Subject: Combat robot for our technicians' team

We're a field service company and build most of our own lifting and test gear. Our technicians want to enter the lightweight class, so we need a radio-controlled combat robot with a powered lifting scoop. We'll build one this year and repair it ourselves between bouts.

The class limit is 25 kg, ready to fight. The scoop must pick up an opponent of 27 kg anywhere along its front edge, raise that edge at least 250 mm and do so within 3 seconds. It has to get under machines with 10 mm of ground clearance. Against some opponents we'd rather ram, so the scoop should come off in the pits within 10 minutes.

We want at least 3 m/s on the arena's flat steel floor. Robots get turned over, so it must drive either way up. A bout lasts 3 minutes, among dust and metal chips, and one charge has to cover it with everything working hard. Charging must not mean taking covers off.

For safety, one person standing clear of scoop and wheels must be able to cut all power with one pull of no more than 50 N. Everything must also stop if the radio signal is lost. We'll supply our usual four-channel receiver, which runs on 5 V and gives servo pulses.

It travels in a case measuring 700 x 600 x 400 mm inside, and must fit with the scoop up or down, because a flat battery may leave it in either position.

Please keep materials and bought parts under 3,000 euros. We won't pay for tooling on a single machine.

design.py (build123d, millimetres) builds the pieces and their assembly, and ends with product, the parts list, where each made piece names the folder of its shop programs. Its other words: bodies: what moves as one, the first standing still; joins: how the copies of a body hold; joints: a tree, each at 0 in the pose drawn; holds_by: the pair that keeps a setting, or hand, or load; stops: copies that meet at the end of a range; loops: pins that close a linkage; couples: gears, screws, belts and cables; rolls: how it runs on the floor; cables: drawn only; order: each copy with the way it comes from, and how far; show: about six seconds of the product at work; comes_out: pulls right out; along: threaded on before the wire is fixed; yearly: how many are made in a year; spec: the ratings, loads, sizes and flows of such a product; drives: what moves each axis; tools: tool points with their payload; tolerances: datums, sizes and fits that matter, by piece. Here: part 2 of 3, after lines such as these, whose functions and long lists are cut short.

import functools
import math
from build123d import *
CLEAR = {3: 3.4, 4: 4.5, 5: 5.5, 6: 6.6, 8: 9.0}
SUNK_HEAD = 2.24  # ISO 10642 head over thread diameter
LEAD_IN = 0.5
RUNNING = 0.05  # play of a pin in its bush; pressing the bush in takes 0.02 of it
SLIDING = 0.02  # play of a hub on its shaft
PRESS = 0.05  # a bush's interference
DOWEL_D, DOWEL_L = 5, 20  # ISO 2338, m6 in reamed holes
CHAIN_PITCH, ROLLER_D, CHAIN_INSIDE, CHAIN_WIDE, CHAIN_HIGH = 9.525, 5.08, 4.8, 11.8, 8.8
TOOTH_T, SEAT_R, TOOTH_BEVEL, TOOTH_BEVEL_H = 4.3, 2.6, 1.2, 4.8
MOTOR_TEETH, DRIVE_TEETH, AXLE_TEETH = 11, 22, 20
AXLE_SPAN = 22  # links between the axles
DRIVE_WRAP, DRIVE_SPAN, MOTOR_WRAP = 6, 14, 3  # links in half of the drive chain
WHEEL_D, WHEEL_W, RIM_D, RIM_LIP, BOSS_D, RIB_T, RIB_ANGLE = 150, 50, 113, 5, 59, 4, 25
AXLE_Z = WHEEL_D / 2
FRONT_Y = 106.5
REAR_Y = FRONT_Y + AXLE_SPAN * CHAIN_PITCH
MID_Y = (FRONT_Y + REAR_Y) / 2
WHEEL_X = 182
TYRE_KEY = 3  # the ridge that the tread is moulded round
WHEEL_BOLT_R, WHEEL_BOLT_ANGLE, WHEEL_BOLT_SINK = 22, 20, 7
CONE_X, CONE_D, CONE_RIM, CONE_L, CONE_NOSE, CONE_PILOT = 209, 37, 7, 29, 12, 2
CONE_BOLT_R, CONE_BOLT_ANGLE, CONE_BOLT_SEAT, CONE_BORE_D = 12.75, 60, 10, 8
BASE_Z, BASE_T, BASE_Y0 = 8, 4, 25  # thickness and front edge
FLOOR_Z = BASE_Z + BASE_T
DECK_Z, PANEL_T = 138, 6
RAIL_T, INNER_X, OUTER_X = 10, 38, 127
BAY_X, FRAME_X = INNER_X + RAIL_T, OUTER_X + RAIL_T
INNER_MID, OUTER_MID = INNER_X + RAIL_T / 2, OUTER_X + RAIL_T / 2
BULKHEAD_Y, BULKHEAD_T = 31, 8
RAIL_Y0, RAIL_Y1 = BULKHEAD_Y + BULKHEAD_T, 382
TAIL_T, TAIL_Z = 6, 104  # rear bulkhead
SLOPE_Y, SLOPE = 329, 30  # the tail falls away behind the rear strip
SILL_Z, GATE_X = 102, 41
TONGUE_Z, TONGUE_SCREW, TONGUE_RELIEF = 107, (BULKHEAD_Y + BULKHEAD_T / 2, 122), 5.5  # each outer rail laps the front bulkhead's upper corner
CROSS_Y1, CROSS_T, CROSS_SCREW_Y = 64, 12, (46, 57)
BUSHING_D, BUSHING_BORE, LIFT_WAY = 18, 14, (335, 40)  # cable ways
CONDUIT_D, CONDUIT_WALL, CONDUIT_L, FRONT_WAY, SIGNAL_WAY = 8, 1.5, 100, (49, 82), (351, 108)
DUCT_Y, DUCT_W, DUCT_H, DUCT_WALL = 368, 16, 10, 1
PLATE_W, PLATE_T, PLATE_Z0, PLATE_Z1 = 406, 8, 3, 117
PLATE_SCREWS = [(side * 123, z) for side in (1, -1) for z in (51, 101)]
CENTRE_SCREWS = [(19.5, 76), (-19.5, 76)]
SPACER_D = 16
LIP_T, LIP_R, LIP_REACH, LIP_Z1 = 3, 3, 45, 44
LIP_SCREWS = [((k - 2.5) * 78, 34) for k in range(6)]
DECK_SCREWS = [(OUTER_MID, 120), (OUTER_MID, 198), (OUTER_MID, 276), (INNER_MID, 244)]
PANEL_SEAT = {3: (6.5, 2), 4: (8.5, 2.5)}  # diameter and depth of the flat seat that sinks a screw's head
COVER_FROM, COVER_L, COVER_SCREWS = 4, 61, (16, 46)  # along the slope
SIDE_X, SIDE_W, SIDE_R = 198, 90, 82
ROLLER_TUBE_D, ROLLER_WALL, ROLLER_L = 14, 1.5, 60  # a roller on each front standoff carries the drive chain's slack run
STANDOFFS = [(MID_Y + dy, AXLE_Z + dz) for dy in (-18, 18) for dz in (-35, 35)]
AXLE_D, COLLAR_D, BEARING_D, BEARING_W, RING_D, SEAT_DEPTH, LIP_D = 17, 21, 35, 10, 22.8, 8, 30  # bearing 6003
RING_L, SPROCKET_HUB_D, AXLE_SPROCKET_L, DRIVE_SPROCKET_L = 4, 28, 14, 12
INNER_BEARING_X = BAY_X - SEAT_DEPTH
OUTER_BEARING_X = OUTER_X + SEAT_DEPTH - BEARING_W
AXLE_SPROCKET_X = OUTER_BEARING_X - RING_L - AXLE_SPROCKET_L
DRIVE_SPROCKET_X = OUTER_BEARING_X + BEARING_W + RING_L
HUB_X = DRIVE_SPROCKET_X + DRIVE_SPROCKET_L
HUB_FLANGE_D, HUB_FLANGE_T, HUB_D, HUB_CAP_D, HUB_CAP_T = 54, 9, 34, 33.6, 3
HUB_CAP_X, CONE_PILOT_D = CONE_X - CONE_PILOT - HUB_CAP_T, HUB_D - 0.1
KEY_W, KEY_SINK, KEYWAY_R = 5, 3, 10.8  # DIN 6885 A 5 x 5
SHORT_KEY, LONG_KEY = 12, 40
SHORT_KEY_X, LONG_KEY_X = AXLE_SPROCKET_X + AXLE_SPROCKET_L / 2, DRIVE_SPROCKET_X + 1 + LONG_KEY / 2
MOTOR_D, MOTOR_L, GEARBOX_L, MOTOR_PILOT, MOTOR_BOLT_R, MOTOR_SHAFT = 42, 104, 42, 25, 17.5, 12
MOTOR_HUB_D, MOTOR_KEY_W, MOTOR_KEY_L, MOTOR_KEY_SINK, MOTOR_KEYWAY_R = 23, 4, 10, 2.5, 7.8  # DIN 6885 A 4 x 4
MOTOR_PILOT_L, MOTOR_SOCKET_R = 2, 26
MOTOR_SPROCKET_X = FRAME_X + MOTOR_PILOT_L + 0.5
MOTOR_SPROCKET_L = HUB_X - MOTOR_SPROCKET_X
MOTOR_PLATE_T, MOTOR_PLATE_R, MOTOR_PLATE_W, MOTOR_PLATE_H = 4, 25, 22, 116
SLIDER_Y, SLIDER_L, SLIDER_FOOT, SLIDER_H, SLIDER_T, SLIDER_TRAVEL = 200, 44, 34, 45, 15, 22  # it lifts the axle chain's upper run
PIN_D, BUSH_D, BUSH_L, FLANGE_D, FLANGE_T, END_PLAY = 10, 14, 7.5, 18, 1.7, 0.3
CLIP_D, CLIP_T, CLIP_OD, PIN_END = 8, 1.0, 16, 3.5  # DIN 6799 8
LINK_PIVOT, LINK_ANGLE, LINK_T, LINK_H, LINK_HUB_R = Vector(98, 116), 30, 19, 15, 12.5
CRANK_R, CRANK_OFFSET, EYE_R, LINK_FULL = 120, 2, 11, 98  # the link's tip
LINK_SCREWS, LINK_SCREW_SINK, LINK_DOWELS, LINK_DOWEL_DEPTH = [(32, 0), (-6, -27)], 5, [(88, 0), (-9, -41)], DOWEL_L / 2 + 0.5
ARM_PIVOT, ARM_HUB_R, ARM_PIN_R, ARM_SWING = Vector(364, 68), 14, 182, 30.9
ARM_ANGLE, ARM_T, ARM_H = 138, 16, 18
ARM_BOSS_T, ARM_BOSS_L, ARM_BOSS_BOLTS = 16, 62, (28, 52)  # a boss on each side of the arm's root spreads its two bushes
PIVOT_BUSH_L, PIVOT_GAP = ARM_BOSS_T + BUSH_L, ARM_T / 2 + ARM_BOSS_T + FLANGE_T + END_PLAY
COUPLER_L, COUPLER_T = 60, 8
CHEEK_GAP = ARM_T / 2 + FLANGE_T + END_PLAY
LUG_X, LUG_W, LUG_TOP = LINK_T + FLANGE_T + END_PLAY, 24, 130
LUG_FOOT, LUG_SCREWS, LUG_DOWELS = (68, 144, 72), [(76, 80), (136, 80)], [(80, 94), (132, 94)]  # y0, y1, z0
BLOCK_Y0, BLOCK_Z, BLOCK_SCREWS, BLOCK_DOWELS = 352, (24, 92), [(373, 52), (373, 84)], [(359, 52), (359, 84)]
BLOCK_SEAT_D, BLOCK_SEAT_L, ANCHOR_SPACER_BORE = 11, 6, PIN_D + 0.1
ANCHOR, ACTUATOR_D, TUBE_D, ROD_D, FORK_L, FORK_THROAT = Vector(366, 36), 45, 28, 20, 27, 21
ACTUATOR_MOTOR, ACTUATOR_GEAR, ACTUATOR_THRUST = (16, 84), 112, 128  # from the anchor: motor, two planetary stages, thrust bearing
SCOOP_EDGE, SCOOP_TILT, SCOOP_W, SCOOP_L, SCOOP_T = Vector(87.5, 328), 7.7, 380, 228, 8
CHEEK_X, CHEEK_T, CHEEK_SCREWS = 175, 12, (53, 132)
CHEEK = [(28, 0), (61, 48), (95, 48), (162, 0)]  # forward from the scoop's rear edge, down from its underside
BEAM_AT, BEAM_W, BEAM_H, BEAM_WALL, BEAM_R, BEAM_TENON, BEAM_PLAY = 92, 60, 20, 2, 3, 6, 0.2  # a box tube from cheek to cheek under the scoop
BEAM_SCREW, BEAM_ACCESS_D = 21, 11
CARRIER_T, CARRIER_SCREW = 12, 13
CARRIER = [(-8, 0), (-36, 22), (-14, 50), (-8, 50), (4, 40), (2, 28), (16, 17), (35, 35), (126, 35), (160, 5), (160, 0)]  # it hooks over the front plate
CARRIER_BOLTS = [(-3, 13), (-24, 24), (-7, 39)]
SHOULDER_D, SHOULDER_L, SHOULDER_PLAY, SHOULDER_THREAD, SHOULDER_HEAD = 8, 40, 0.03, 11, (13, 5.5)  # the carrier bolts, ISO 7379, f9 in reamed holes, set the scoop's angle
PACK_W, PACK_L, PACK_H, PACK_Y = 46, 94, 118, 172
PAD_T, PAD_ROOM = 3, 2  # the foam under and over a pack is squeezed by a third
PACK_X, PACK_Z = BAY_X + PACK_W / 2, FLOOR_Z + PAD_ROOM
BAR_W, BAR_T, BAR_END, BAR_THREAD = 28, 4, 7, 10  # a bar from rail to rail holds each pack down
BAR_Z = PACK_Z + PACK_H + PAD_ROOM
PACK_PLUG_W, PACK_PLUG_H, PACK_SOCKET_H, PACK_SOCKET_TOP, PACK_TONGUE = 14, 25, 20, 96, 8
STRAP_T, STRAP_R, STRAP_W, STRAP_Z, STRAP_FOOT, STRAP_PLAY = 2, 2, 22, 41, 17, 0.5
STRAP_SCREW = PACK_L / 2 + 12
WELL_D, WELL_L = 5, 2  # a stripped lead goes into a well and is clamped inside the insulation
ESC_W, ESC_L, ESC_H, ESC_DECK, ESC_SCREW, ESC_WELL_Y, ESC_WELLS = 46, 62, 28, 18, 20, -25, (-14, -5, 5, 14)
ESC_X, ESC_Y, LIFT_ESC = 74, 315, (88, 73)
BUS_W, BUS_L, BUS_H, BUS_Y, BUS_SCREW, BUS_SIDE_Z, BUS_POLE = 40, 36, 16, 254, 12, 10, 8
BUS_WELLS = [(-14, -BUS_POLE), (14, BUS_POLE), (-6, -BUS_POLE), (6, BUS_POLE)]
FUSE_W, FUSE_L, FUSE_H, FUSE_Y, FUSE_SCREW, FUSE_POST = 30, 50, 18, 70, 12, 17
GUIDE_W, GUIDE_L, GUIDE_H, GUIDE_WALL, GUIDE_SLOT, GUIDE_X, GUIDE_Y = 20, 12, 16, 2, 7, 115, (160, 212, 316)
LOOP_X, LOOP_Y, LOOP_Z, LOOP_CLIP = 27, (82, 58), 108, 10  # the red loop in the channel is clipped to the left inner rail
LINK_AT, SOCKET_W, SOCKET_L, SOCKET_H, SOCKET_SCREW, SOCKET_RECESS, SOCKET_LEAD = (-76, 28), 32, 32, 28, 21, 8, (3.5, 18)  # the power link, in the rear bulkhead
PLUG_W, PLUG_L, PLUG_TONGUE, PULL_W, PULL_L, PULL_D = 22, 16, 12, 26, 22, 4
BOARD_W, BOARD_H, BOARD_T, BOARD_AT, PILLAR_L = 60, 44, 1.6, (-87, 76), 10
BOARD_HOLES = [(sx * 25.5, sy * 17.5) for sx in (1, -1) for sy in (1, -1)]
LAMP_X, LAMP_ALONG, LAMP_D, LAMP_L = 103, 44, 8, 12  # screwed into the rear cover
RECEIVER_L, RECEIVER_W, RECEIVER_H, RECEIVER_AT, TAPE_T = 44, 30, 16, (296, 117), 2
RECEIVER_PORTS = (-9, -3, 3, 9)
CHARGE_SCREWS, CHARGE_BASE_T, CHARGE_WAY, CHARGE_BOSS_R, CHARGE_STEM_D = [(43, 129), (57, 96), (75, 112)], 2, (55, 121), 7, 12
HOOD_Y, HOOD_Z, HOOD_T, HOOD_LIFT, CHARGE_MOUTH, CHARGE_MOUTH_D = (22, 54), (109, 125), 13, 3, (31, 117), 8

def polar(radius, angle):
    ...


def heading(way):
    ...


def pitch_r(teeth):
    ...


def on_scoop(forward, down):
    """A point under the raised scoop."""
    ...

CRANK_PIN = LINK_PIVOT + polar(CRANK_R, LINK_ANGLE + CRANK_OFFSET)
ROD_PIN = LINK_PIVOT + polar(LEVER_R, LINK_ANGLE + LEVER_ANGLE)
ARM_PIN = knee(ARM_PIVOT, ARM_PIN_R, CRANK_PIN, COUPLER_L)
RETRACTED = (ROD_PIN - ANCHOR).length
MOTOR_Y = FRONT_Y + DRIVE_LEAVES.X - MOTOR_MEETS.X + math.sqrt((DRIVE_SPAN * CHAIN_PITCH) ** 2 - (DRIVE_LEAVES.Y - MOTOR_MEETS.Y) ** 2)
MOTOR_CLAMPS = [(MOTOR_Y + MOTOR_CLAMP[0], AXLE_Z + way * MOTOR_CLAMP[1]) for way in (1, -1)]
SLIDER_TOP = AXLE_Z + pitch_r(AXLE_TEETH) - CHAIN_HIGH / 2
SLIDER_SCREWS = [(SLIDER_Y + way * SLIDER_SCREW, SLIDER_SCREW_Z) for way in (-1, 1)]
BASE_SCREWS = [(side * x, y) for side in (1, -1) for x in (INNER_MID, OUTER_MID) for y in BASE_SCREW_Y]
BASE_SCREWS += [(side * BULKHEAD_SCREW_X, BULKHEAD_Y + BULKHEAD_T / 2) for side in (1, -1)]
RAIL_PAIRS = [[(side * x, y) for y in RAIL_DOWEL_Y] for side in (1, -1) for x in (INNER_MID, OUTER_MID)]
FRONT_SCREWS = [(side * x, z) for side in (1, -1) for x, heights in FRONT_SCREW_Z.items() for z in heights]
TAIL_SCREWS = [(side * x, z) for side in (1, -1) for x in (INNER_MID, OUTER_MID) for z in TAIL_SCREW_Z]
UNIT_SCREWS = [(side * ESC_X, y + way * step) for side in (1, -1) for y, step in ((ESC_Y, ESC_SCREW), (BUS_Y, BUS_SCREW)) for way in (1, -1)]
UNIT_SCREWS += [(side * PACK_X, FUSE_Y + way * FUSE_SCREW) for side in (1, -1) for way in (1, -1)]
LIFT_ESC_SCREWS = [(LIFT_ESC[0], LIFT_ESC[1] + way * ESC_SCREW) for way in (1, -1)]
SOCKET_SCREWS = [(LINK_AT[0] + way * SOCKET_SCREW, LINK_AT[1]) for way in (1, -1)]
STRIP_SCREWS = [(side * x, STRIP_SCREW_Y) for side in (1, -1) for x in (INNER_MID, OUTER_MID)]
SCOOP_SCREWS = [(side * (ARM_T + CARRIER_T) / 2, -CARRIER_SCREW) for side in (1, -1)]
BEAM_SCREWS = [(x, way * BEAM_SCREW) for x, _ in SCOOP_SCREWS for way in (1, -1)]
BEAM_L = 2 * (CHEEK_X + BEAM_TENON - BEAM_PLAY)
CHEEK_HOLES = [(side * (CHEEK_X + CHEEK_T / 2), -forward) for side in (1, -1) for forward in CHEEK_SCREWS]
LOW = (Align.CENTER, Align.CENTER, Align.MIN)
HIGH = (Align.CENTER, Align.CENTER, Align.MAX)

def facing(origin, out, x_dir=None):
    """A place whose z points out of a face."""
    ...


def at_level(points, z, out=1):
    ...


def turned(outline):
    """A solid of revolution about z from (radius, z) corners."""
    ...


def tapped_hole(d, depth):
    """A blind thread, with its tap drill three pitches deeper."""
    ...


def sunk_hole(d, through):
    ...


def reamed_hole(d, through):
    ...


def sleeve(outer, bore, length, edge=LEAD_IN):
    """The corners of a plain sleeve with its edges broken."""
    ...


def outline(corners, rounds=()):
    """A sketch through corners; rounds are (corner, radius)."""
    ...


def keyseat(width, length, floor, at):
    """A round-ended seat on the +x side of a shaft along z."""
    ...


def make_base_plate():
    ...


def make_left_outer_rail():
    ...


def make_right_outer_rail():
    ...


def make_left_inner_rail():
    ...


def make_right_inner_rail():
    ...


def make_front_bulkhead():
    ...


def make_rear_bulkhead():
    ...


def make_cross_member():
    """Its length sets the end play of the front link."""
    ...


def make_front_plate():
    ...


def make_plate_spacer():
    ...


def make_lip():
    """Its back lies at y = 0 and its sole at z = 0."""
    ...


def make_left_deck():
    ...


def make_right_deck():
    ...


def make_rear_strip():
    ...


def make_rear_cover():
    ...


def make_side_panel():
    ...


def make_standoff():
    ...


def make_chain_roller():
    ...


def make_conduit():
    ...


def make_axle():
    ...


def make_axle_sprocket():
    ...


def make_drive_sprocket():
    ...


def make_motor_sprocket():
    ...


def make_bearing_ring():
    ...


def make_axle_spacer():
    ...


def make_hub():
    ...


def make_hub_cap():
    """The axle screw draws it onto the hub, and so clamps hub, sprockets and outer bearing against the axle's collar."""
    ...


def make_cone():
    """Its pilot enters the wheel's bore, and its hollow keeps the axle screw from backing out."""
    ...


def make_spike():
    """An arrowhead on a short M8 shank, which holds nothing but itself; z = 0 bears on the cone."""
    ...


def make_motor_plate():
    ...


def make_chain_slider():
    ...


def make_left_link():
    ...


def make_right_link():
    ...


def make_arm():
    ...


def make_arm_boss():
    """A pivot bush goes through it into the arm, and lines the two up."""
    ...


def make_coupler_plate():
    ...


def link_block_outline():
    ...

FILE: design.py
def pivot_block_outline():
    return outline([(BLOCK_Y0, BLOCK_Z[0]), (RAIL_Y1, BLOCK_Z[0]), (RAIL_Y1, BLOCK_Z[1]), (BLOCK_Y0, BLOCK_Z[1])])


def pin_block(sketch, thick, pins, dowels, screws):
    with BuildPart() as block:
        extrude(sketch, thick, dir=(0, 0, 1))
        for d, points in ((PIN_D, pins), (DOWEL_D, dowels)):
            with Locations(at_level(points, thick)):
                add(reamed_hole(d, thick), mode=Mode.SUBTRACT)
        with Locations(screws):
            Hole(6 / 2)
    return block.part


def make_link_block():
    return pin_block(link_block_outline(), INNER_X - LUG_X, [LINK_PIVOT], LUG_DOWELS, LUG_SCREWS)


def make_pivot_block():
    return pin_block(pivot_block_outline(), INNER_X - PIVOT_GAP, [ARM_PIVOT, ANCHOR], BLOCK_DOWELS, BLOCK_SCREWS)


def make_anchor_spacer():
    """Keeps the actuator's eye in the middle of its pin."""
    return turned(sleeve(SPACER_D, ANCHOR_SPACER_BORE, PIVOT_GAP - CHEEK_GAP))


def flanged_bush(length):
    """z = 0 is the underside of the flange."""
    with BuildPart() as bush:
        Cylinder(FLANGE_D / 2, FLANGE_T, align=LOW)
        Cylinder((BUSH_D + PRESS) / 2, length, align=HIGH)
        chamfer(bush.edges().sort_by(Axis.Z)[0], 0.3)
        with Locations((0, 0, FLANGE_T)):
            add(reamed_hole(PIN_D, FLANGE_T + length), mode=Mode.SUBTRACT)
    return bush.part


def make_bush():
    return flanged_bush(BUSH_L)


def make_pivot_bush():
    return flanged_bush(PIVOT_BUSH_L)


def pin_grooves(grip):
    """From and to of the two clip grooves on a pin that holds that half width."""
    return [sorted((way * (grip + 0.1), way * (grip + 0.15 + CLIP_T))) for way in (1, -1)]


def pin(half, grooves=()):
    with BuildPart() as rod:
        Cylinder((PIN_D - RUNNING) / 2, 2 * half)
        chamfer(rod.edges().filter_by(GeomType.CIRCLE), LEAD_IN)
        for z0, z1 in grooves:
            add(turned([(CLIP_D / 2, z0), (PIN_D, z0), (PIN_D, z1), (CLIP_D / 2, z1)]), mode=Mode.SUBTRACT)
    return rod.part


def make_coupler_pin():
    return pin(CHEEK_GAP + COUPLER_T + PIN_END, pin_grooves(CHEEK_GAP + COUPLER_T))


def make_link_pin():
    return pin(INNER_X + PIN_END, pin_grooves(INNER_X))


def make_pivot_pin():
    """Shut in between the inner rails."""
    return pin(INNER_X - END_PLAY)


def under_scoop(corners, rounds=()):
    return outline([(-forward, -down) for forward, down in corners], [((-forward, -down), radius) for (forward, down), radius in rounds])


def beam_seat():
    """The room that the scoop beam takes in carriers and cheeks, open toward the scoop."""
    with BuildSketch() as sketch:
        with Locations((-BEAM_AT, -BEAM_H)):
            RectangleRounded(BEAM_W + BEAM_PLAY, BEAM_H + 2 * BEAM_R, BEAM_R, align=(Align.CENTER, Align.MIN))
    return sketch.sketch


def carrier_outline():
    with BuildSketch() as sketch:
        add(under_scoop(CARRIER, [(corner, 4) for corner in CARRIER[1:-2]]))
        add(beam_seat(), mode=Mode.SUBTRACT)
    return sketch.sketch


def make_carrier():
    with BuildPart() as carrier:
        extrude(carrier_outline(), CARRIER_T, dir=(0, 0, 1))
        with Locations(at_level([(-forward, -down) for forward, down in CARRIER_BOLTS], CARRIER_T)):
            add(reamed_hole(SHOULDER_D, CARRIER_T), mode=Mode.SUBTRACT)
        with Locations(facing((-CARRIER_SCREW, 0, CARRIER_T / 2), (0, 1, 0))):
            add(tapped_hole(6, 12), mode=Mode.SUBTRACT)
        with Locations([facing((way * BEAM_SCREW - BEAM_AT, -BEAM_H, CARRIER_T / 2), (0, 1, 0)) for way in (1, -1)]):
            Hole(6 / 2)
    return carrier.part


def make_scoop_beam():
    """Along x; the scoop lies on z = 0. Its screws go in through the upper wall and bear on the lower one, close to the webs."""
    with BuildPart() as beam:
        with BuildSketch(Plane.YZ), Locations((0, -BEAM_H / 2)):
            RectangleRounded(BEAM_W, BEAM_H, BEAM_R)
            RectangleRounded(BEAM_W - 2 * BEAM_WALL, BEAM_H - 2 * BEAM_WALL, BEAM_R - BEAM_WALL, mode=Mode.SUBTRACT)
        extrude(amount=BEAM_L / 2, both=True)
        with Locations(BEAM_SCREWS):
            CounterBoreHole(CLEAR[6] / 2, BEAM_ACCESS_D / 2, BEAM_H / 2, BEAM_H)
    return beam.part


def cheek(side):
    """z = 0 is the inner face. The beam's end lies in a pocket there, so that the cheek's screws hold the scoop down on it."""
    with BuildPart() as block:
        extrude(under_scoop(CHEEK), CHEEK_T, dir=(0, 0, 1))
        extrude(beam_seat(), BEAM_TENON, dir=(0, 0, 1), mode=Mode.SUBTRACT)
        with Locations([facing((-forward, 0, CHEEK_T / 2), (0, 1, 0)) for forward in CHEEK_SCREWS]):
            add(tapped_hole(5, 12.5), mode=Mode.SUBTRACT)
        if side < 0:
            mirror(about=Plane.XY, mode=Mode.REPLACE)
    return block.part


def make_left_cheek():
    return cheek(1)


def make_right_cheek():
    return cheek(-1)


def scoop_outline():
    corners = [(-SCOOP_W / 2, -SCOOP_L), (SCOOP_W / 2, -SCOOP_L), (SCOOP_W / 2, 0), (-SCOOP_W / 2, 0)]
    return outline(corners, [(c, 1.5) for c in corners])


def make_scoop():
    with BuildPart() as scoop:
        extrude(scoop_outline(), SCOOP_T, dir=(0, 0, 1))
        with Locations(SCOOP_SCREWS):
            Hole(CLEAR[6] / 2)
        with Locations(CHEEK_HOLES):
            Hole(CLEAR[5] / 2)
    return scoop.part


# ---- Battery holder and supply board
def make_battery_strap():
    """A hat section that makes a pocket against the inner rail; its feet lie on z = 0."""
    inside, high = PACK_L / 2 + STRAP_PLAY, PACK_W + STRAP_PLAY
    half = [(inside, high), (inside, 0), (inside + STRAP_T + STRAP_FOOT, 0), (inside + STRAP_T + STRAP_FOOT, STRAP_T), (inside + STRAP_T, STRAP_T), (inside + STRAP_T, high + STRAP_T)]
    radii = {0: STRAP_R, 1: STRAP_R + STRAP_T, 4: STRAP_R, 5: STRAP_R + STRAP_T}
    section = outline(half + [(-x, z) for x, z in reversed(half)], [((side * half[k][0], half[k][1]), r) for side in (1, -1) for k, r in radii.items()])
    with BuildPart() as strap:
        extrude(Plane.XZ * section, STRAP_W / 2, both=True)
        with Locations((STRAP_SCREW, 0), (-STRAP_SCREW, 0)):
            Hole(CLEAR[4] / 2)
    return strap.part


def battery_bar_outline():
    with BuildSketch() as sketch:
        RectangleRounded(OUTER_MID - INNER_MID + 2 * BAR_END, BAR_W, 3)
    return sketch.sketch


def make_battery_bar():
    with BuildPart() as bar:
        extrude(battery_bar_outline(), BAR_T)
        with Locations([(way * (OUTER_MID - INNER_MID) / 2, 0, BAR_T) for way in (1, -1)]):
            add(sunk_hole(4, BAR_T), mode=Mode.SUBTRACT)
    return bar.part


def pad_outline():
    with BuildSketch() as sketch:
        RectangleRounded(PACK_W - 4, PACK_L - 4, 4)
    return sketch.sketch


def make_battery_pad():
    with BuildPart() as pad:
        extrude(pad_outline(), PAD_T)
    return pad.part


def make_supply_board():
    with BuildPart() as board:
        Box(BOARD_W, BOARD_H, BOARD_T, align=LOW)
        with Locations(BOARD_HOLES):
            Hole(3.2 / 2)
    return board.part


# ---- Bought parts
def make_tyre():
    r, rim, w = WHEEL_D / 2, RIM_D / 2, WHEEL_W / 2
    half = [(rim + TYRE_KEY, w / 2 - 2), (rim, w / 2), (rim, w - 1), (rim + 5, w - 0.5), (rim + 6, w - 1.5), (r, w - 3)]
    section = outline(half + [(x, -z) for x, z in reversed(half)], [((r, way * (w - 3)), 5) for way in (1, -1)])
    with BuildPart() as tyre:
        revolve(Plane.XZ * section, Axis.Z)
    return tyre.part


def make_rim():
    """About the middle of the tread; the boss stands proud on the outer side."""
    rim, boss, w, web = RIM_D / 2, BOSS_D / 2, WHEEL_W / 2, 3
    inner, outer, lip = HUB_X + HUB_FLANGE_T - WHEEL_X, CONE_X - WHEEL_X, rim - RIM_LIP
    rib = outline([(boss - 1, inner + 2), (lip + 1, -10), (lip + 1, 10), (boss - 1, outer - 2)])
    with BuildPart() as wheel:
        add(turned([(HUB_D / 2, inner), (boss, inner), (boss + 1, -web), (lip - 2, -web), (lip, -w), (rim - 1, -w), (rim, 1 - w),
                    (rim, -w / 2), (rim + TYRE_KEY, 2 - w / 2), (rim + TYRE_KEY, w / 2 - 2), (rim, w / 2), (rim, w - 1), (rim - 1, w), (lip, w),
                    (lip - 2, web), (boss + 1, web), (boss, outer - 1), (boss - 1, outer), (HUB_D / 2, outer)]))
        for k in range(4):
            extrude(Rot(0, 0, RIB_ANGLE + 90 * k) * (Plane.XZ * rib), RIB_T / 2, both=True)
        with Locations((0, 0, outer)), PolarLocations(WHEEL_BOLT_R, 4):
            CounterBoreHole(CLEAR[4] / 2, 3.75, WHEEL_BOLT_SINK)
    return wheel.part


def make_inner_ring():
    return turned(sleeve(RING_D, AXLE_D, BEARING_W, 0.3))


def make_outer_ring():
    return turned(sleeve(BEARING_D, RING_D + 0.2, BEARING_W, 0.3))


def make_key(width, length):
    with BuildPart() as key:
        add(keyseat(width, length, 0, 0))
    return key.part


def chain(half):
    """An endless roller chain through the rollers of its upper half."""
    rollers = half + [Vector(p.X, -p.Y) for p in half[-2:0:-1]]
    with BuildPart() as loop:
        with BuildSketch(Plane.XY.offset(CHAIN_INSIDE / 2)):
            with Locations([Location((a + b) / 2, heading(b - a)) for a, b in zip(rollers, rollers[1:] + rollers[:1])]):
                Rectangle(CHAIN_PITCH, CHAIN_HIGH - 2)
            with Locations(rollers):
                Circle(CHAIN_HIGH / 2)
        extrude(amount=(CHAIN_WIDE - CHAIN_INSIDE) / 2)
        mirror(about=Plane.XY)
        with Locations(rollers):
            Cylinder(ROLLER_D / 2, CHAIN_INSIDE)
    return loop.part


def chain_half(first, wrap, span, second, last, centres):
    """Rollers from the front of the first sprocket, over the top, to the rear of the second."""
    front = [polar(pitch_r(first), 180 - k * 360 / first) for k in range(wrap + 1)]
    rear = [Vector(centres, 0) + polar(pitch_r(second), k * 360 / second) for k in range(last, -1, -1)]
    return front + [front[-1] + (rear[0] - front[-1]) * (k / span) for k in range(1, span)] + rear


def make_axle_chain():
    return chain(chain_half(AXLE_TEETH, AXLE_TEETH // 4, AXLE_SPAN, AXLE_TEETH, AXLE_TEETH // 4, REAR_Y - FRONT_Y))


def make_drive_chain():
    return chain(chain_half(DRIVE_TEETH, DRIVE_WRAP, DRIVE_SPAN, MOTOR_TEETH, MOTOR_WRAP, MOTOR_Y - FRONT_Y))


def make_gearmotor():
    """z = 0 is the mounting face; the shrouded terminals stand on the +x side."""
    r, shaft, pilot = MOTOR_D / 2, MOTOR_SHAFT / 2 + 1.55, MOTOR_PILOT / 2 - SLIDING
    with BuildPart() as motor:
        add(turned([(0, -MOTOR_L), (r - 2, -MOTOR_L), (r, 2 - MOTOR_L), (r, -GEARBOX_L - 3), (r - 3, -GEARBOX_L - 3), (r - 3, -GEARBOX_L), (r, -GEARBOX_L), (r, 0),
                    (pilot, 0), (pilot, MOTOR_PILOT_L - LEAD_IN), (pilot - LEAD_IN, MOTOR_PILOT_L), (shaft, MOTOR_PILOT_L), (shaft, -20), (0, -20)]))
        with PolarLocations(MOTOR_BOLT_R, 4, 45):
            Hole(4 / 2, 9)
        with Locations((MOTOR_SOCKET_R, 0, ESC_X - FRAME_X)):
            Box(8, 10, 20, align=(Align.MAX, Align.CENTER, Align.CENTER))
        with Locations([facing((MOTOR_SOCKET_R, 0, ESC_X + x - FRAME_X), (1, 0, 0)) for x in ESC_WELLS[1:3]]):
            Hole(WELL_D / 2, WELL_L)
    return motor.part


def make_motor_shaft():
    collar, end, r = MOTOR_SPROCKET_X - FRAME_X, HUB_X - FRAME_X - 0.25, (MOTOR_SHAFT - SLIDING) / 2
    with BuildPart() as shaft:
        add(turned([(0, -19.95), (MOTOR_SHAFT / 2 + 1.5, -19.95), (MOTOR_SHAFT / 2 + 1.5, collar), (r, collar), (r, end - 0.3), (r - 0.3, end), (0, end)]))
        add(keyseat(MOTOR_KEY_W, MOTOR_KEY_L, MOTOR_SHAFT / 2 - MOTOR_KEY_SINK, collar + MOTOR_SPROCKET_L / 2), mode=Mode.SUBTRACT)
        with Locations((0, 0, end)):
            Hole(5 / 2, 11)
    return shaft.part


def make_actuator():
    """Along z from its rear eye, whose pin lies along x; the leads enter by a grommet on the +x side."""
    (start, end), r, mouth = ACTUATOR_MOTOR, ACTUATOR_D / 2, RETRACTED - FORK_L
    with BuildPart() as case:
        add(turned([(0, start), (r - 3, start), (r, start + 3), (r, end - 1), (r - 1, end - 1), (r - 1, end), (r, end), (r, ACTUATOR_GEAR), (r - 3, ACTUATOR_GEAR + 3),
                    (r - 3, ACTUATOR_THRUST - 2), (TUBE_D / 2, ACTUATOR_THRUST), (TUBE_D / 2, mouth - 1), (TUBE_D / 2 - 1, mouth), (ROD_D / 2 + 0.05, mouth),
                    (ROD_D / 2 + 0.05, ACTUATOR_THRUST), (0, ACTUATOR_THRUST)]))
        with BuildSketch(Plane.YZ):
            Circle(EYE_R)
            Rectangle(2 * EYE_R, start, align=(Align.CENTER, Align.MIN))
            Circle(PIN_D / 2, mode=Mode.SUBTRACT)
        extrude(amount=CHEEK_GAP - END_PLAY, both=True)
        with Locations(facing((r - 2, 0, ANCHOR.X - LIFT_WAY[0]), (1, 0, 0))):
            Cylinder(6, 4, align=LOW)
    return case.part


def make_actuator_rod():
    """Along z, about the pin of its fork."""
    with BuildPart() as rod:
        with BuildSketch(Plane.YZ):
            Circle(EYE_R)
            Rectangle(2 * EYE_R, FORK_L, align=(Align.CENTER, Align.MAX))
            Circle(PIN_D / 2, mode=Mode.SUBTRACT)
        extrude(amount=CHEEK_GAP + COUPLER_T, both=True)
        Box(2 * CHEEK_GAP, 3 * EYE_R, 2 * FORK_THROAT, mode=Mode.SUBTRACT)
        with Locations((0, 0, -FORK_L)):
            Cylinder(ROD_D / 2, RETRACTED - FORK_L - ACTUATOR_THRUST - 1, align=HIGH)
    return rod.part


def make_battery():
    """Twenty sub-C cells, four by five, in shrink sleeve, with an upright socket on the front end."""
    with BuildPart() as pack:
        Box(PACK_W, PACK_L, PACK_H, align=LOW)
        fillet(pack.edges().filter_by(Axis.X), 10)
        chamfer(pack.faces().filter_by(Axis.X).edges(), 1.5)
        with Locations((0, -(PACK_L + PACK_PLUG_W) / 2, PACK_SOCKET_TOP)):
            Box(PACK_PLUG_W, PACK_PLUG_W, PACK_SOCKET_H, align=HIGH)
            add(pack_tongue(), mode=Mode.SUBTRACT)
    return pack.part


def pack_tongue():
    """Two cut corners key the plug."""
    with BuildPart() as tongue:
        Box(PACK_TONGUE, PACK_TONGUE, PACK_TONGUE, align=HIGH)
        chamfer(tongue.edges().filter_by(Axis.Z).group_by(Axis.Y)[0], 2)
    return tongue.part


def make_battery_plug():
    with BuildPart() as plug:
        Box(PACK_PLUG_W, PACK_PLUG_W - 1, PACK_PLUG_H, align=LOW)
        fillet(plug.edges().filter_by(Axis.Y).group_by(Axis.Z)[-1], 3)
        add(pack_tongue())
    return plug.part


def make_cable_guide():
    """Holds the main leads down under the axle chain."""
    with BuildPart() as guide:
        with BuildSketch(Plane.XZ):
            Rectangle(GUIDE_W, GUIDE_H, align=(Align.CENTER, Align.MIN))
            with Locations((0, BUS_SIDE_Z)):
                SlotOverall(GUIDE_W - 2 * GUIDE_WALL, GUIDE_SLOT, mode=Mode.SUBTRACT)
        extrude(amount=GUIDE_L / 2, both=True)
    return guide.part


def make_loop_clip():
    with BuildPart() as clip:
        Box(LOOP_CLIP, LOOP_CLIP - 2, LOOP_CLIP, align=LOW)
        fillet(clip.edges().filter_by(Axis.X).group_by(Axis.Z)[-1], 3)
        with Locations(facing((0, 0, LOOP_Z - SILL_Z), (1, 0, 0))):
            Hole(2)
    return clip.part


def make_cable_duct():
    with BuildPart() as duct:
        with BuildSketch(Plane.YZ), Locations((0, DUCT_H / 2)):
            RectangleRounded(DUCT_W, DUCT_H, 1.5)
            RectangleRounded(DUCT_W - 2 * DUCT_WALL, DUCT_H - 2 * DUCT_WALL, 0.5, mode=Mode.SUBTRACT)
        extrude(amount=CONDUIT_L / 2, both=True)
    return duct.part


def make_controller():
    """Heat sink base, a shrouded terminal strip at the -y end, fins and signal socket behind it."""
    with BuildPart() as esc:
        Box(ESC_W, ESC_L, ESC_DECK - 3, align=LOW)
        fillet(esc.edges().filter_by(Axis.Z), 3)
        with Locations((0, ESC_WELL_Y, 0)):
            Box(ESC_W - 6, 10, ESC_DECK, align=LOW)
        with Locations([(x, ESC_WELL_Y, ESC_DECK) for x in ESC_WELLS]):
            Hole(WELL_D / 2, WELL_L)
        with Locations((0, 2, 0)), GridLocations(5, 0, 9, 1):
            Box(2, 36, ESC_H, align=LOW)
        with Locations((0, -ESC_WELL_Y + 1, 0)):
            Box(10, 5, ESC_DECK, align=LOW)
        with Locations((0, ESC_SCREW), (0, -ESC_SCREW)):
            Hole(4 / 2, 9)
    return esc.part


def make_bus_block():
    """Two bars in a closed body, minus in front; the branch's blade fuse stands on top."""
    with BuildPart() as bus:
        Box(BUS_W, BUS_L, BUS_H, align=LOW)
        with Locations((8, -BUS_POLE - 3, BUS_H)):
            Box(11, 4, 5, align=LOW)
        with Locations(at_level(BUS_WELLS, BUS_H)):
            Hole(WELL_D / 2, WELL_L)
        with Locations([facing((side * BUS_W / 2, way * BUS_POLE, BUS_SIDE_Z), (side, 0, 0)) for side in (1, -1) for way in (1, -1)]):
            Hole(WELL_D / 2 + 0.5, WELL_L)
        with Locations((0, BUS_SCREW), (0, -BUS_SCREW)):
            Hole(4 / 2, 9)
    return bus.part


def make_fuse():
    with BuildPart() as holder:
        Box(FUSE_W, FUSE_L, FUSE_H - 4, align=LOW)
        fillet(holder.edges().filter_by(Axis.Z), 4)
        Box(FUSE_W / 2, FUSE_L / 3, FUSE_H, align=LOW)
        with Locations((0, FUSE_POST), (0, -FUSE_POST)):
            Box(FUSE_W - 10, 8, FUSE_H, align=LOW)
        with Locations((0, FUSE_SCREW), (0, -FUSE_SCREW)):
            Hole(4 / 2, 9)
    return holder.part


def link_tongue():
    """Four 4.5 mm contacts in one shroud; two cut corners key it."""
    with BuildPart() as tongue:
        Box(PLUG_W - 2, PLUG_W - 2, PLUG_TONGUE, align=LOW)
        chamfer(tongue.edges().filter_by(Axis.Z).group_by(Axis.Y)[-1], 3)
    return tongue.part


def make_link_socket():
    """z = 0 lies on the bulkhead, and the plug comes from -z; each circuit's two leads leave by one side."""
    with BuildPart() as socket:
        Box(SOCKET_W, SOCKET_H, SOCKET_L, align=LOW)
        with BuildSketch():
            SlotCenterToCenter(2 * SOCKET_SCREW, 10)
        extrude(amount=SOCKET_RECESS)
        with BuildSketch():
            RectangleRounded(PLUG_W + 1, PLUG_W + 1, 3)
        extrude(amount=SOCKET_RECESS, mode=Mode.SUBTRACT)
        with Locations((0, 0, SOCKET_RECESS)):
            add(link_tongue(), mode=Mode.SUBTRACT)
        with Locations((SOCKET_SCREW, 0), (-SOCKET_SCREW, 0)):
            Hole(4 / 2, SOCKET_RECESS)
    return socket.part


def make_link_plug():
    """z = 0 meets the socket's floor; the soft loop takes a finger."""
    with BuildPart() as plug:
        with BuildSketch():
            RectangleRounded(PLUG_W, PLUG_W, 3)
        extrude(amount=-PLUG_L)
        add(link_tongue())
        with BuildSketch(Plane.XZ), Locations((0, -PLUG_L - PULL_L / 2)):
            RectangleRounded(PULL_W + 2 * PULL_D, PULL_L + 2 * PULL_D, PULL_L / 2 + PULL_D - 1)
            RectangleRounded(PULL_W, PULL_L, PULL_L / 2 - 1, mode=Mode.SUBTRACT)
        extrude(amount=PULL_D / 2, both=True)
    return plug.part


def make_charge_base():
    """In side view; z = 0 lies on the rail, and the robot's right is -z. The stem takes the leads through the rail."""
    with BuildPart() as base:
        with BuildSketch():
            add(outline(CHARGE_SCREWS))
            offset(amount=4.5)
        extrude(amount=CHARGE_BASE_T, dir=(0, 0, -1))
        with Locations(CHARGE_WAY):
            Cylinder(CHARGE_BOSS_R, HOOD_T + 1, align=HIGH)
            fillet(base.edges().sort_by(Axis.Z)[0], 3)
            Cylinder(CHARGE_STEM_D / 2, RAIL_T + 2, align=LOW)
        with Locations(CHARGE_SCREWS):
            Hole(CLEAR[4] / 2)
    return base.part


def make_charge_socket():
    """Its mouth faces outward, ahead of the tyre."""
    with BuildPart() as hood:
        with Locations((sum(HOOD_Y) / 2, sum(HOOD_Z) / 2, -HOOD_LIFT)):
            Box(HOOD_Y[1] - HOOD_Y[0], HOOD_Z[1] - HOOD_Z[0], HOOD_T, align=HIGH)
        fillet(hood.edges().filter_by(Axis.Z), 7)
        fillet(hood.faces().sort_by(Axis.Z)[0].edges(), 3)
        add(make_charge_base(), mode=Mode.SUBTRACT)
        with Locations(at_level([CHARGE_MOUTH], -HOOD_LIFT - HOOD_T, -1)):
            Hole(CHARGE_MOUTH_D / 2, 9)
    return hood.part


def make_charge_cap():
    with BuildPart() as cap:
        Cylinder(CHARGE_MOUTH_D / 2, 4, align=HIGH)
        Cylinder(CHARGE_MOUTH_D / 2 + 1, 1, align=LOW)
    return cap.part


def make_power_lamp():
    """z = 0 lies on the cover."""
    with BuildPart() as lamp:
        Cylinder(LAMP_D / 2 + 1, 3, align=LOW)
        fillet(lamp.edges().sort_by(Axis.Z)[-1], 2.5)
        Cylinder(LAMP_D / 2, LAMP_L, align=HIGH)
    return lamp.part


def make_receiver():
    with BuildPart() as receiver:
        Box(RECEIVER_L, RECEIVER_W, RECEIVER_H, align=LOW)
        fillet(receiver.edges().filter_by(Axis.Z), 2)
        with Locations([(0, y, RECEIVER_H / 2) for y in RECEIVER_PORTS]):
            Box(RECEIVER_L + 4, 3, 8)
    return receiver.part


def make_tape():
    with BuildPart() as tape:
        Box(RECEIVER_L - 4, RECEIVER_W - 4, TAPE_T, align=LOW)
    return tape.part


def make_bushing():
    bore, r = BUSHING_BORE / 2, BUSHING_D / 2
    with BuildPart() as bushing:
        add(turned([(bore, -RAIL_T - 2), (r - 0.5, -RAIL_T - 2), (r + 0.4, -RAIL_T), (r, -RAIL_T), (r, 0), (r + 1.5, 0), (r + 1.5, 1.5), (bore + 1, 1.5), (bore, 0.5)]))
        with Locations((0, 0, -2)), PolarLocations(r - 1, 4, 45):  # slits that let the barb spring in
            Box(4, 1.5, RAIL_T, align=HIGH, mode=Mode.SUBTRACT)
    return bushing.part


SOCKET_AF = {"cap": {3: 2.5, 4: 3, 5: 4, 6: 5}, "button": {3: 2, 4: 2.5, 5: 3, 6: 4, 8: 5}, "sunk": {3: 2, 4: 2.5, 5: 3}}
CAP_D = {3: 5.5, 4: 7, 5: 8.5, 6: 10}
BUTTON_D = {3: 5.7, 4: 7.6, 5: 9.5, 6: 10.5, 8: 14}
LOCK_NUT = {5: (8, 4.7, 1.5), 6: (10, 5.2, 1.8)}  # across flats, height, collar

@functools.cache
def make_screw(kind, d, length):
    r = d / 2
    with BuildPart() as screw:
        add(turned([(0, -length), (0.8 * r, -length), (r, 0.1 * d - length), (r, 0), (0, 0)]))
        if kind == "cap":
            top = d
            Cylinder(CAP_D[d] / 2, top, align=LOW)
            chamfer(screw.edges().sort_by(Axis.Z)[-1], 0.1 * d)
        elif kind == "button":
            top, rim = 0.55 * d, BUTTON_D[d] / 2
            with BuildSketch(Plane.XZ):
                with BuildLine():
                    Polyline((0.5 * rim, top), (0, top), (0, 0), (rim, 0), (rim, 0.15 * top))
                    RadiusArc((rim, 0.15 * top), (0.5 * rim, top), -1.1 * rim)
                make_face()
            revolve(axis=Axis.Z)
        else:
            top = 0
            Cone(r, SUNK_HEAD * r, (SUNK_HEAD - 1) * r, align=HIGH)
        with BuildSketch(Plane.XY.offset(top)):
            RegularPolygon(SOCKET_AF[kind][d] / 2, 6, major_radius=False)
        extrude(amount=-0.42 * d, mode=Mode.SUBTRACT)
    return screw.part


def make_shoulder_screw():
    """z = 0 is the underside of the head. A washer there keeps the shoulder short of the far face, so that the nut clamps the carriers."""
    r, tip, (head, top) = (SHOULDER_D - SHOULDER_PLAY) / 2, -SHOULDER_L - SHOULDER_THREAD, SHOULDER_HEAD
    with BuildPart() as screw:
        add(turned([(0, tip), (6 / 2 - LEAD_IN, tip), (6 / 2, tip + LEAD_IN), (6 / 2, -SHOULDER_L), (r, -SHOULDER_L), (r, 0), (head / 2, 0), (head / 2, top), (0, top)]))
        chamfer(screw.edges().sort_by(Axis.Z)[-1], LEAD_IN)
        with BuildSketch(Plane.XY.offset(top)):
            RegularPolygon(4 / 2, 6, major_radius=False)
        extrude(amount=-0.6 * top, mode=Mode.SUBTRACT)
    return screw.part


def make_washer(bore, outer, thick):
    with BuildPart() as washer:
        Cylinder(outer / 2, thick, align=LOW)
        Hole(bore / 2)
    return washer.part


def make_hexagon(across, bore, high):
    with BuildPart() as nut:
        with BuildSketch():
            RegularPolygon(across / 2, 6, major_radius=False)
            Circle(bore / 2, mode=Mode.SUBTRACT)
        extrude(amount=high)
    return nut.part


def make_lock_nut(d):
    across, high, collar = LOCK_NUT[d]
    with BuildPart() as nut:
        add(make_hexagon(across, d, high))
        with Locations((0, 0, high)):
            Cone(0.47 * across, 0.4 * across, collar, align=LOW)
        Hole(d / 2)
    return nut.part


@functools.cache
def make_dowel():
    with BuildPart() as dowel:
        Cylinder(DOWEL_D / 2, DOWEL_L, align=LOW)
        chamfer(dowel.edges().filter_by(GeomType.CIRCLE), 0.1 * DOWEL_D)
    return dowel.part


def make_clip():
    """Open toward +y."""
    with BuildPart() as clip:
        Cylinder(CLIP_OD / 2, CLIP_T, align=LOW)
        Hole(CLIP_D / 2)
        Box(0.8 * CLIP_D, CLIP_OD, 3 * CLIP_T, align=(Align.CENTER, Align.MIN, Align.CENTER), mode=Mode.SUBTRACT)
    return clip.part


# ---- Placing
SIDES = (1, -1)  # left, right
CORNERS = [(side, y, turn) for side in SIDES for y, turn in ((FRONT_Y, 0), (REAR_Y, -360 / AXLE_TEETH))]
SPIKE_TURNS = (40, 100, 100, 30)


def profile_at(x, point=(0, 0), angle=0):
    """For a piece drawn in side view: its x and y become the robot's y and z."""
    return Pos(x, *tuple(point)[:2]) * Rot(angle, 0, 0) * Plane.YZ.location


def wall_at(y):
    """For a piece drawn in front view, with its back at y."""
    return Pos(0, y, 0) * Plane.XZ.location


def outward(side, x, point, turn=0):
    """z points away from the robot's middle, x forward and turned up by turn."""
    return facing((side * x, *tuple(point)[:2]), (side, 0, 0), (0, *tuple(polar(1, 180 - turn))[:2]))


def inward(side, x, point):
    return facing((side * x, *tuple(point)[:2]), (-side, 0, 0))


def on_axles(x, corners=CORNERS):
    return [outward(side, x, (y, AXLE_Z), turn) for side, y, turn in corners]


def on_motors(x):
    return [outward(side, x, (MOTOR_Y, AXLE_Z), 180) for side in SIDES]


def bolt_circle(radius, count, angle):
    return [Location(polar(radius, angle + k * 360 / count)) for k in range(count)]


ROD_WAY = (ROD_PIN - ANCHOR).normalized()
SCOOP_PLACE = Pos(0, *tuple(on_scoop(0, 0))[:2]) * Rot(SCOOP_TILT, 0, 0)
COVER_PLACE = Pos(0, SLOPE_Y, DECK_Z) * Rot(-SLOPE, 0, 0)
ACTUATOR_PLACE = facing((0, ANCHOR.X, ANCHOR.Y), (0, ROD_WAY.X, ROD_WAY.Y), (1, 0, 0))
ESC_PLACES = [Pos(side * ESC_X, ESC_Y, FLOOR_Z) for side in SIDES] + [wall_at(RAIL_Y1) * Pos(*LIFT_ESC)]
BOARD_PLACE = wall_at(RAIL_Y1 - PILLAR_L) * Pos(*BOARD_AT)
RECEIVER_PLACE = outward(-1, BAY_X + TAPE_T, RECEIVER_AT)
SOCKET_PLACE = wall_at(RAIL_Y1) * Pos(*LINK_AT)
BEAM_PLACE = SCOOP_PLACE * Pos(0, -BEAM_AT, 0)
LAMP_PLACES = [COVER_PLACE * Pos(side * LAMP_X, LAMP_ALONG, PANEL_T) for side in SIDES]
BUSH_SEATS = [(LINK_T, LINK_PIVOT), (ARM_T / 2, CRANK_PIN), (ARM_T / 2, ROD_PIN), (ARM_T / 2, ARM_PIN)]
BOSS_BOLTS = [ARM_PIVOT + polar(along, ARM_ANGLE) for along in ARM_BOSS_BOLTS]
CLIP_SEATS = [(CHEEK_GAP + COUPLER_T, point) for point in (CRANK_PIN, ARM_PIN, ROD_PIN)] + [(INNER_X, LINK_PIVOT)]
WASHER_T, SMALL_WASHER_T, CHEEK_WASHER_T = 1.6, 1.2, 1

if __name__ == "__main__":
    sunk = lambda d, length: make_screw("sunk", d, length)
    cap = lambda d, length: make_screw("cap", d, length)
    button = lambda d, length: make_screw("button", d, length)
    copies = lambda piece, places: [place * piece for place in places]
    down, up, front, rear = (0, 0, -1), (0, 0, 1), (0, -1, 0), (0, 1, 0)
    bearings = on_axles(INNER_BEARING_X) + on_axles(OUTER_BEARING_X)
    key_floor = Pos(AXLE_D / 2 - KEY_SINK, 0, 0)
    wheel_turn = Rot(0, 0, WHEEL_BOLT_ANGLE)
    assembly = Compound(children=[
        Pos(0, 0, BASE_Z) * make_base_plate(),  # Base plate-1
        profile_at(BAY_X) * make_left_inner_rail(),  # Left inner rail-1
        profile_at(-BAY_X) * make_right_inner_rail(),  # Right inner rail-1
        profile_at(OUTER_X) * make_left_outer_rail(),  # Left outer rail-1
        profile_at(-OUTER_X) * make_right_outer_rail(),  # Right outer rail-1
        wall_at(RAIL_Y0) * make_front_bulkhead(),  # Front bulkhead-1
        wall_at(RAIL_Y1 + TAIL_T) * make_rear_bulkhead(),  # Rear bulkhead-1
        Pos(0, RAIL_Y0, SILL_Z - CROSS_T / 2) * make_cross_member(),  # Cross member-1
        *copies(sunk(5, 16), [facing((x, y, BASE_Z), down) for x, y in BASE_SCREWS]),  # Base screw
        *copies(make_dowel(), [Pos(x, y, BASE_Z) for pair in RAIL_PAIRS for x, y in pair]),  # Rail dowel
        *copies(sunk(5, 16), [facing((x, BULKHEAD_Y, z), front) for x, z in FRONT_SCREWS] + [facing((x, RAIL_Y1 + TAIL_T, z), rear) for x, z in TAIL_SCREWS]),  # Bulkhead screw
        *copies(button(4, 20), [outward(side, FRAME_X, TONGUE_SCREW) for side in SIDES]),  # Tongue screw
        *copies(sunk(4, 20), [outward(side, BAY_X, (y, SILL_Z - CROSS_T / 2)) for side in SIDES for y in CROSS_SCREW_Y]),  # Cross screw
        wall_at(PLATE_T) * make_front_plate(),  # Front plate-1
        *copies(make_plate_spacer(), [facing((x, BULKHEAD_Y, z), front) for x, z in PLATE_SCREWS + CENTRE_SCREWS]),  # Plate spacer
        *copies(button(6, 40), [facing((x, 0, z), front) for x, z in PLATE_SCREWS]),  # Plate screw
        *copies(make_washer(6.4, 18, WASHER_T), [facing((x, 0, z), front) for x, z in CENTRE_SCREWS]),  # Centre washer
        *copies(button(6, 40), [facing((x, -WASHER_T, z), front) for x, z in CENTRE_SCREWS]),  # Centre screw
        Pos(0, 0, PLATE_Z0) * make_lip(),  # Lip-1
        *copies(button(4, 12), [facing((x, -LIP_T, z), front) for x, z in LIP_SCREWS]),  # Lip screw
        Pos(0, 0, DECK_Z) * make_left_deck(),  # Left deck-1
        Pos(0, 0, DECK_Z) * make_right_deck(),  # Right deck-1
        Pos(0, 0, DECK_Z) * make_rear_strip(),  # Rear strip-1
        COVER_PLACE * make_rear_cover(),  # Rear cover-1
        *copies(button(3, 10), [Pos(x, y, DECK_Z + PANEL_T - PANEL_SEAT[3][1]) for x, y in [(side * x, y) for side in SIDES for x, y in DECK_SCREWS] + STRIP_SCREWS]),  # Deck screw
        *copies(button(3, 10), [COVER_PLACE * Pos(side * OUTER_MID, along, PANEL_T - PANEL_SEAT[3][1]) for side in SIDES for along in COVER_SCREWS]),  # Cover screw
        *copies(make_side_panel(), [outward(side, SIDE_X, (MID_Y, 0), 90 + 90 * side) for side in SIDES]),  # Side panel
        *copies(make_standoff(), [outward(side, FRAME_X, point) for side in SIDES for point in STANDOFFS]),  # Standoff
        *copies(make_chain_roller(), [outward(side, (FRAME_X + SIDE_X - ROLLER_L) / 2, point) for side in SIDES for point in STANDOFFS[:2]]),  # Chain roller
        *copies(sunk(4, 20), [inward(side, OUTER_X, point) for side in SIDES for point in STANDOFFS]),  # Standoff screw
        *copies(button(4, 12), [outward(side, SIDE_X + PANEL_T - PANEL_SEAT[4][1], point) for side in SIDES for point in STANDOFFS]),  # Panel screw
        *copies(make_axle(), on_axles(INNER_BEARING_X)),  # Axle
        *copies(make_inner_ring(), bearings),  # Bearing inner
        *copies(make_outer_ring(), bearings),  # Bearing outer
        *copies(make_bearing_ring(), on_axles(OUTER_BEARING_X - RING_L) + on_axles(OUTER_BEARING_X + BEARING_W)),  # Bearing ring
        *copies(make_key(KEY_W, SHORT_KEY), [place * key_floor for place in on_axles(SHORT_KEY_X)]),  # Short key
        *copies(make_key(KEY_W, LONG_KEY), [place * key_floor for place in on_axles(LONG_KEY_X)]),  # Long key
        *copies(make_axle_sprocket(), on_axles(AXLE_SPROCKET_X)),  # Axle sprocket
        *copies(make_drive_sprocket(), on_axles(DRIVE_SPROCKET_X, CORNERS[::2])),  # Drive sprocket
        *copies(make_axle_spacer(), on_axles(DRIVE_SPROCKET_X, CORNERS[1::2])),  # Axle spacer
        *copies(make_hub(), on_axles(HUB_X)),  # Hub
        *copies(make_rim(), [place * wheel_turn for place in on_axles(WHEEL_X)]),  # Rim
        *copies(make_tyre(), on_axles(WHEEL_X)),  # Tyre
        *copies(cap(4, 50), [place * bolt for place in on_axles(CONE_X - WHEEL_BOLT_SINK) for bolt in bolt_circle(WHEEL_BOLT_R, 4, WHEEL_BOLT_ANGLE)]),  # Wheel screw
        *copies(make_hub_cap(), on_axles(HUB_CAP_X)),  # Hub cap
        *copies(button(8, 20), on_axles(HUB_CAP_X + HUB_CAP_T)),  # Axle screw
        *copies(make_cone(), on_axles(CONE_X)),  # Cone
        *copies(cap(4, 25), [place * bolt for place in on_axles(CONE_X + CONE_BOLT_SEAT) for bolt in bolt_circle(CONE_BOLT_R, 3, CONE_BOLT_ANGLE)]),  # Cone screw
        *copies(make_spike(), [place * Rot(0, 0, turn) for place, turn in zip(on_axles(CONE_X + CONE_L), SPIKE_TURNS)]),  # Spike
        *copies(make_gearmotor(), on_motors(FRAME_X)),  # Gearmotor
        *copies(make_motor_shaft(), on_motors(FRAME_X)),  # Motor shaft
        *copies(make_motor_plate(), on_motors(FRAME_X)),  # Motor plate
        *copies(sunk(4, 12), [place * bolt for place in on_motors(FRAME_X + MOTOR_PLATE_T) for bolt in bolt_circle(MOTOR_BOLT_R, 4, 45)]),  # Motor screw
        *copies(make_washer(6.4, 12, WASHER_T), [outward(side, FRAME_X + MOTOR_PLATE_T, point) for side in SIDES for point in MOTOR_CLAMPS]),  # Tension washer
        *copies(cap(6, 16), [outward(side, FRAME_X + MOTOR_PLATE_T + WASHER_T, point) for side in SIDES for point in MOTOR_CLAMPS]),  # Tension screw
        *copies(make_key(MOTOR_KEY_W, MOTOR_KEY_L), [place * Pos(MOTOR_SHAFT / 2 - MOTOR_KEY_SINK, 0, MOTOR_SPROCKET_L / 2) for place in on_motors(MOTOR_SPROCKET_X)]),  # Motor key
        *copies(make_motor_sprocket(), on_motors(MOTOR_SPROCKET_X)),  # Motor sprocket
        *copies(make_washer(5.3, 15, SMALL_WASHER_T), on_motors(HUB_X)),  # Shaft washer
        *copies(button(5, 10), on_motors(HUB_X + SMALL_WASHER_T)),  # Shaft screw
        *copies(make_drive_chain(), [profile_at(side * (HUB_X - TOOTH_T / 2), (FRONT_Y, AXLE_Z)) for side in SIDES]),  # Drive chain
        *copies(make_axle_chain(), [profile_at(side * (AXLE_SPROCKET_X + AXLE_SPROCKET_L - TOOTH_T / 2), (FRONT_Y, AXLE_Z)) for side in SIDES]),  # Axle chain
        *copies(make_chain_slider(), [profile_at(x, (SLIDER_Y, SLIDER_TOP)) for x in (OUTER_X - SLIDER_T, -OUTER_X)]),  # Chain slider
        *copies(button(5, 25), [outward(side, FRAME_X, point) for side in SIDES for point in SLIDER_SCREWS]),  # Slider screw
        *copies(make_link_block(), [profile_at(LUG_X), profile_at(-INNER_X)]),  # Link block
        *copies(make_pivot_block(), [profile_at(PIVOT_GAP), profile_at(-INNER_X)]),  # Pivot block
        *copies(cap(6, 16), [outward(side, BAY_X - BLOCK_SEAT_L, point) for side in SIDES for point in LUG_SCREWS + BLOCK_SCREWS]),  # Block screw
        *copies(make_dowel(), [inward(side, BAY_X, point) for side in SIDES for point in LUG_DOWELS + BLOCK_DOWELS]),  # Block dowel
        profile_at(0, LINK_PIVOT, LINK_ANGLE) * make_left_link(),  # Left link-1
        profile_at(0, LINK_PIVOT, LINK_ANGLE) * make_right_link(),  # Right link-1
        *copies(cap(4, 25), [profile_at(LINK_T - LINK_SCREW_SINK, LINK_PIVOT, LINK_ANGLE) * Pos(*point) for point in LINK_SCREWS]),  # Link screw
        *copies(make_dowel(), [profile_at(-DOWEL_L / 2, LINK_PIVOT, LINK_ANGLE) * Pos(*point) for point in LINK_DOWELS]),  # Link dowel
        profile_at(0, ARM_PIVOT, -ARM_SWING) * make_arm(),  # Arm-1
        *copies(make_arm_boss(), [profile_at(x, ARM_PIVOT, -ARM_SWING) for x in (ARM_T / 2, -ARM_T / 2 - ARM_BOSS_T)]),  # Arm boss
        *copies(cap(5, 55), [outward(1, ARM_T / 2 + ARM_BOSS_T, point) for point in BOSS_BOLTS]),  # Boss bolt
        *copies(make_lock_nut(5), [outward(-1, ARM_T / 2 + ARM_BOSS_T, point) for point in BOSS_BOLTS]),  # Boss nut
        *copies(make_pivot_bush(), [outward(side, ARM_T / 2 + ARM_BOSS_T, ARM_PIVOT) for side in SIDES]),  # Pivot bush
        *copies(make_bush(), [outward(side, x, point) for x, point in BUSH_SEATS for side in SIDES]),  # Bush
        *copies(make_coupler_plate(), [profile_at(x, CRANK_PIN, heading(ARM_PIN - CRANK_PIN)) for x in (CHEEK_GAP, -CHEEK_GAP - COUPLER_T)]),  # Coupler plate
        *copies(make_coupler_pin(), [profile_at(0, point) for point in (CRANK_PIN, ARM_PIN, ROD_PIN)]),  # Coupler pin
        profile_at(0, LINK_PIVOT) * make_link_pin(),  # Link pin-1
        *copies(make_pivot_pin(), [profile_at(0, point) for point in (ARM_PIVOT, ANCHOR)]),  # Pivot pin
        *copies(make_anchor_spacer(), [inward(side, PIVOT_GAP, ANCHOR) for side in SIDES]),  # Anchor spacer
        *copies(make_clip(), [outward(side, x + 0.125, point, 90 - 90 * side) for x, point in CLIP_SEATS for side in SIDES]),  # Clip
        ACTUATOR_PLACE * make_actuator(),  # Actuator-1
        ACTUATOR_PLACE * Pos(0, 0, RETRACTED) * make_actuator_rod(),  # Actuator rod-1
        *copies(make_carrier(), [SCOOP_PLACE * profile_at(x) for x in (ARM_T / 2, -ARM_T / 2 - CARRIER_T)]),  # Carrier
        *copies(make_washer(8.4, 16, WASHER_T), [outward(1, ARM_T / 2 + CARRIER_T, on_scoop(*bolt)) for bolt in CARRIER_BOLTS]),  # Shoulder washer
        *copies(make_shoulder_screw(), [outward(1, ARM_T / 2 + CARRIER_T + WASHER_T, on_scoop(*bolt)) for bolt in CARRIER_BOLTS]),  # Carrier bolt
        *copies(make_washer(6.4, 12, WASHER_T), [outward(-1, ARM_T / 2 + CARRIER_T, on_scoop(*bolt)) for bolt in CARRIER_BOLTS]),  # Carrier washer
        *copies(make_lock_nut(6), [outward(-1, ARM_T / 2 + CARRIER_T + WASHER_T, on_scoop(*bolt)) for bolt in CARRIER_BOLTS]),  # Carrier nut
        BEAM_PLACE * make_scoop_beam(),  # Scoop beam-1
        *copies(button(6, 16), [BEAM_PLACE * Pos(x, y, BEAM_WALL - BEAM_H) for x, y in BEAM_SCREWS]),  # Beam screw
        SCOOP_PLACE * make_scoop(),  # Scoop-1
        SCOOP_PLACE * profile_at(CHEEK_X) * make_left_cheek(),  # Left cheek-1
        SCOOP_PLACE * profile_at(-CHEEK_X) * make_right_cheek(),  # Right cheek-1
        *copies(make_washer(6.4, 12, WASHER_T), [SCOOP_PLACE * Pos(x, y, SCOOP_T) for x, y in SCOOP_SCREWS]),  # Scoop washer
        *copies(button(6, 20), [SCOOP_PLACE * Pos(x, y, SCOOP_T + WASHER_T) for x, y in SCOOP_SCREWS]),  # Scoop screw
        *copies(make_washer(5.3, 10, CHEEK_WASHER_T), [SCOOP_PLACE * Pos(x, y, SCOOP_T) for x, y in CHEEK_HOLES]),  # Cheek washer
        *copies(button(5, 20), [SCOOP_PLACE * Pos(x, y, SCOOP_T + CHEEK_WASHER_T) for x, y in CHEEK_HOLES]),  # Cheek screw
        *copies(make_battery(), [Pos(side * PACK_X, PACK_Y, PACK_Z) for side in SIDES]),  # Battery
        *copies(make_battery_plug(), [Pos(side * PACK_X, PACK_Y - (PACK_L + PACK_PLUG_W) / 2, PACK_Z + PACK_SOCKET_TOP) for side in SIDES]),  # Battery plug
        *copies(make_battery_pad(), [Pos(side * PACK_X, PACK_Y, z) for z in (FLOOR_Z, PACK_Z + PACK_H) for side in SIDES]),  # Battery pad
        *copies(make_battery_strap(), [outward(side, BAY_X, (PACK_Y, STRAP_Z)) for side in SIDES]),  # Battery strap
        *copies(button(4, 10), [outward(side, BAY_X + STRAP_T, (PACK_Y + way * STRAP_SCREW, STRAP_Z)) for side in SIDES for way in (1, -1)]),  # Strap screw
        *copies(make_battery_bar(), [Pos(side * (INNER_MID + OUTER_MID) / 2, PACK_Y, BAR_Z) for side in SIDES]),  # Battery bar
        *copies(sunk(4, 12), [Pos(side * x, PACK_Y, BAR_Z + BAR_T) for side in SIDES for x in (INNER_MID, OUTER_MID)]),  # Bar screw
        *copies(make_controller(), ESC_PLACES),  # Speed controller
        *copies(make_bus_block(), [Pos(side * ESC_X, BUS_Y, FLOOR_Z) for side in SIDES]),  # Bus block
        *copies(make_fuse(), [Pos(side * PACK_X, FUSE_Y, FLOOR_Z) for side in SIDES]),  # Fuse
        *copies(make_cable_guide(), [Pos(side * GUIDE_X, y, FLOOR_Z) for side in SIDES for y in GUIDE_Y]),  # Cable guide
        Pos(0, DUCT_Y, FLOOR_Z) * make_cable_duct(),  # Cable duct-1
        *copies(make_conduit(), [profile_at(-CONDUIT_L / 2, way) for way in (FRONT_WAY, SIGNAL_WAY)]),  # Conduit
        *copies(make_loop_clip(), [Pos(INNER_MID, y, SILL_Z) for y in LOOP_Y]),  # Loop clip
        *copies(sunk(4, 12), [facing((x, y, BASE_Z), down) for x, y in UNIT_SCREWS] + [facing((x, RAIL_Y1 + TAIL_T, z), rear) for x, z in LIFT_ESC_SCREWS]),  # Unit screw
        SOCKET_PLACE * make_link_socket(),  # Power link socket-1
        SOCKET_PLACE * Pos(0, 0, SOCKET_RECESS) * make_link_plug(),  # Power link plug-1
        *copies(sunk(4, 12), [facing((x, RAIL_Y1 + TAIL_T, z), rear) for x, z in SOCKET_SCREWS]),  # Socket screw
        profile_at(-FRAME_X) * make_charge_base(),  # Charge base-1
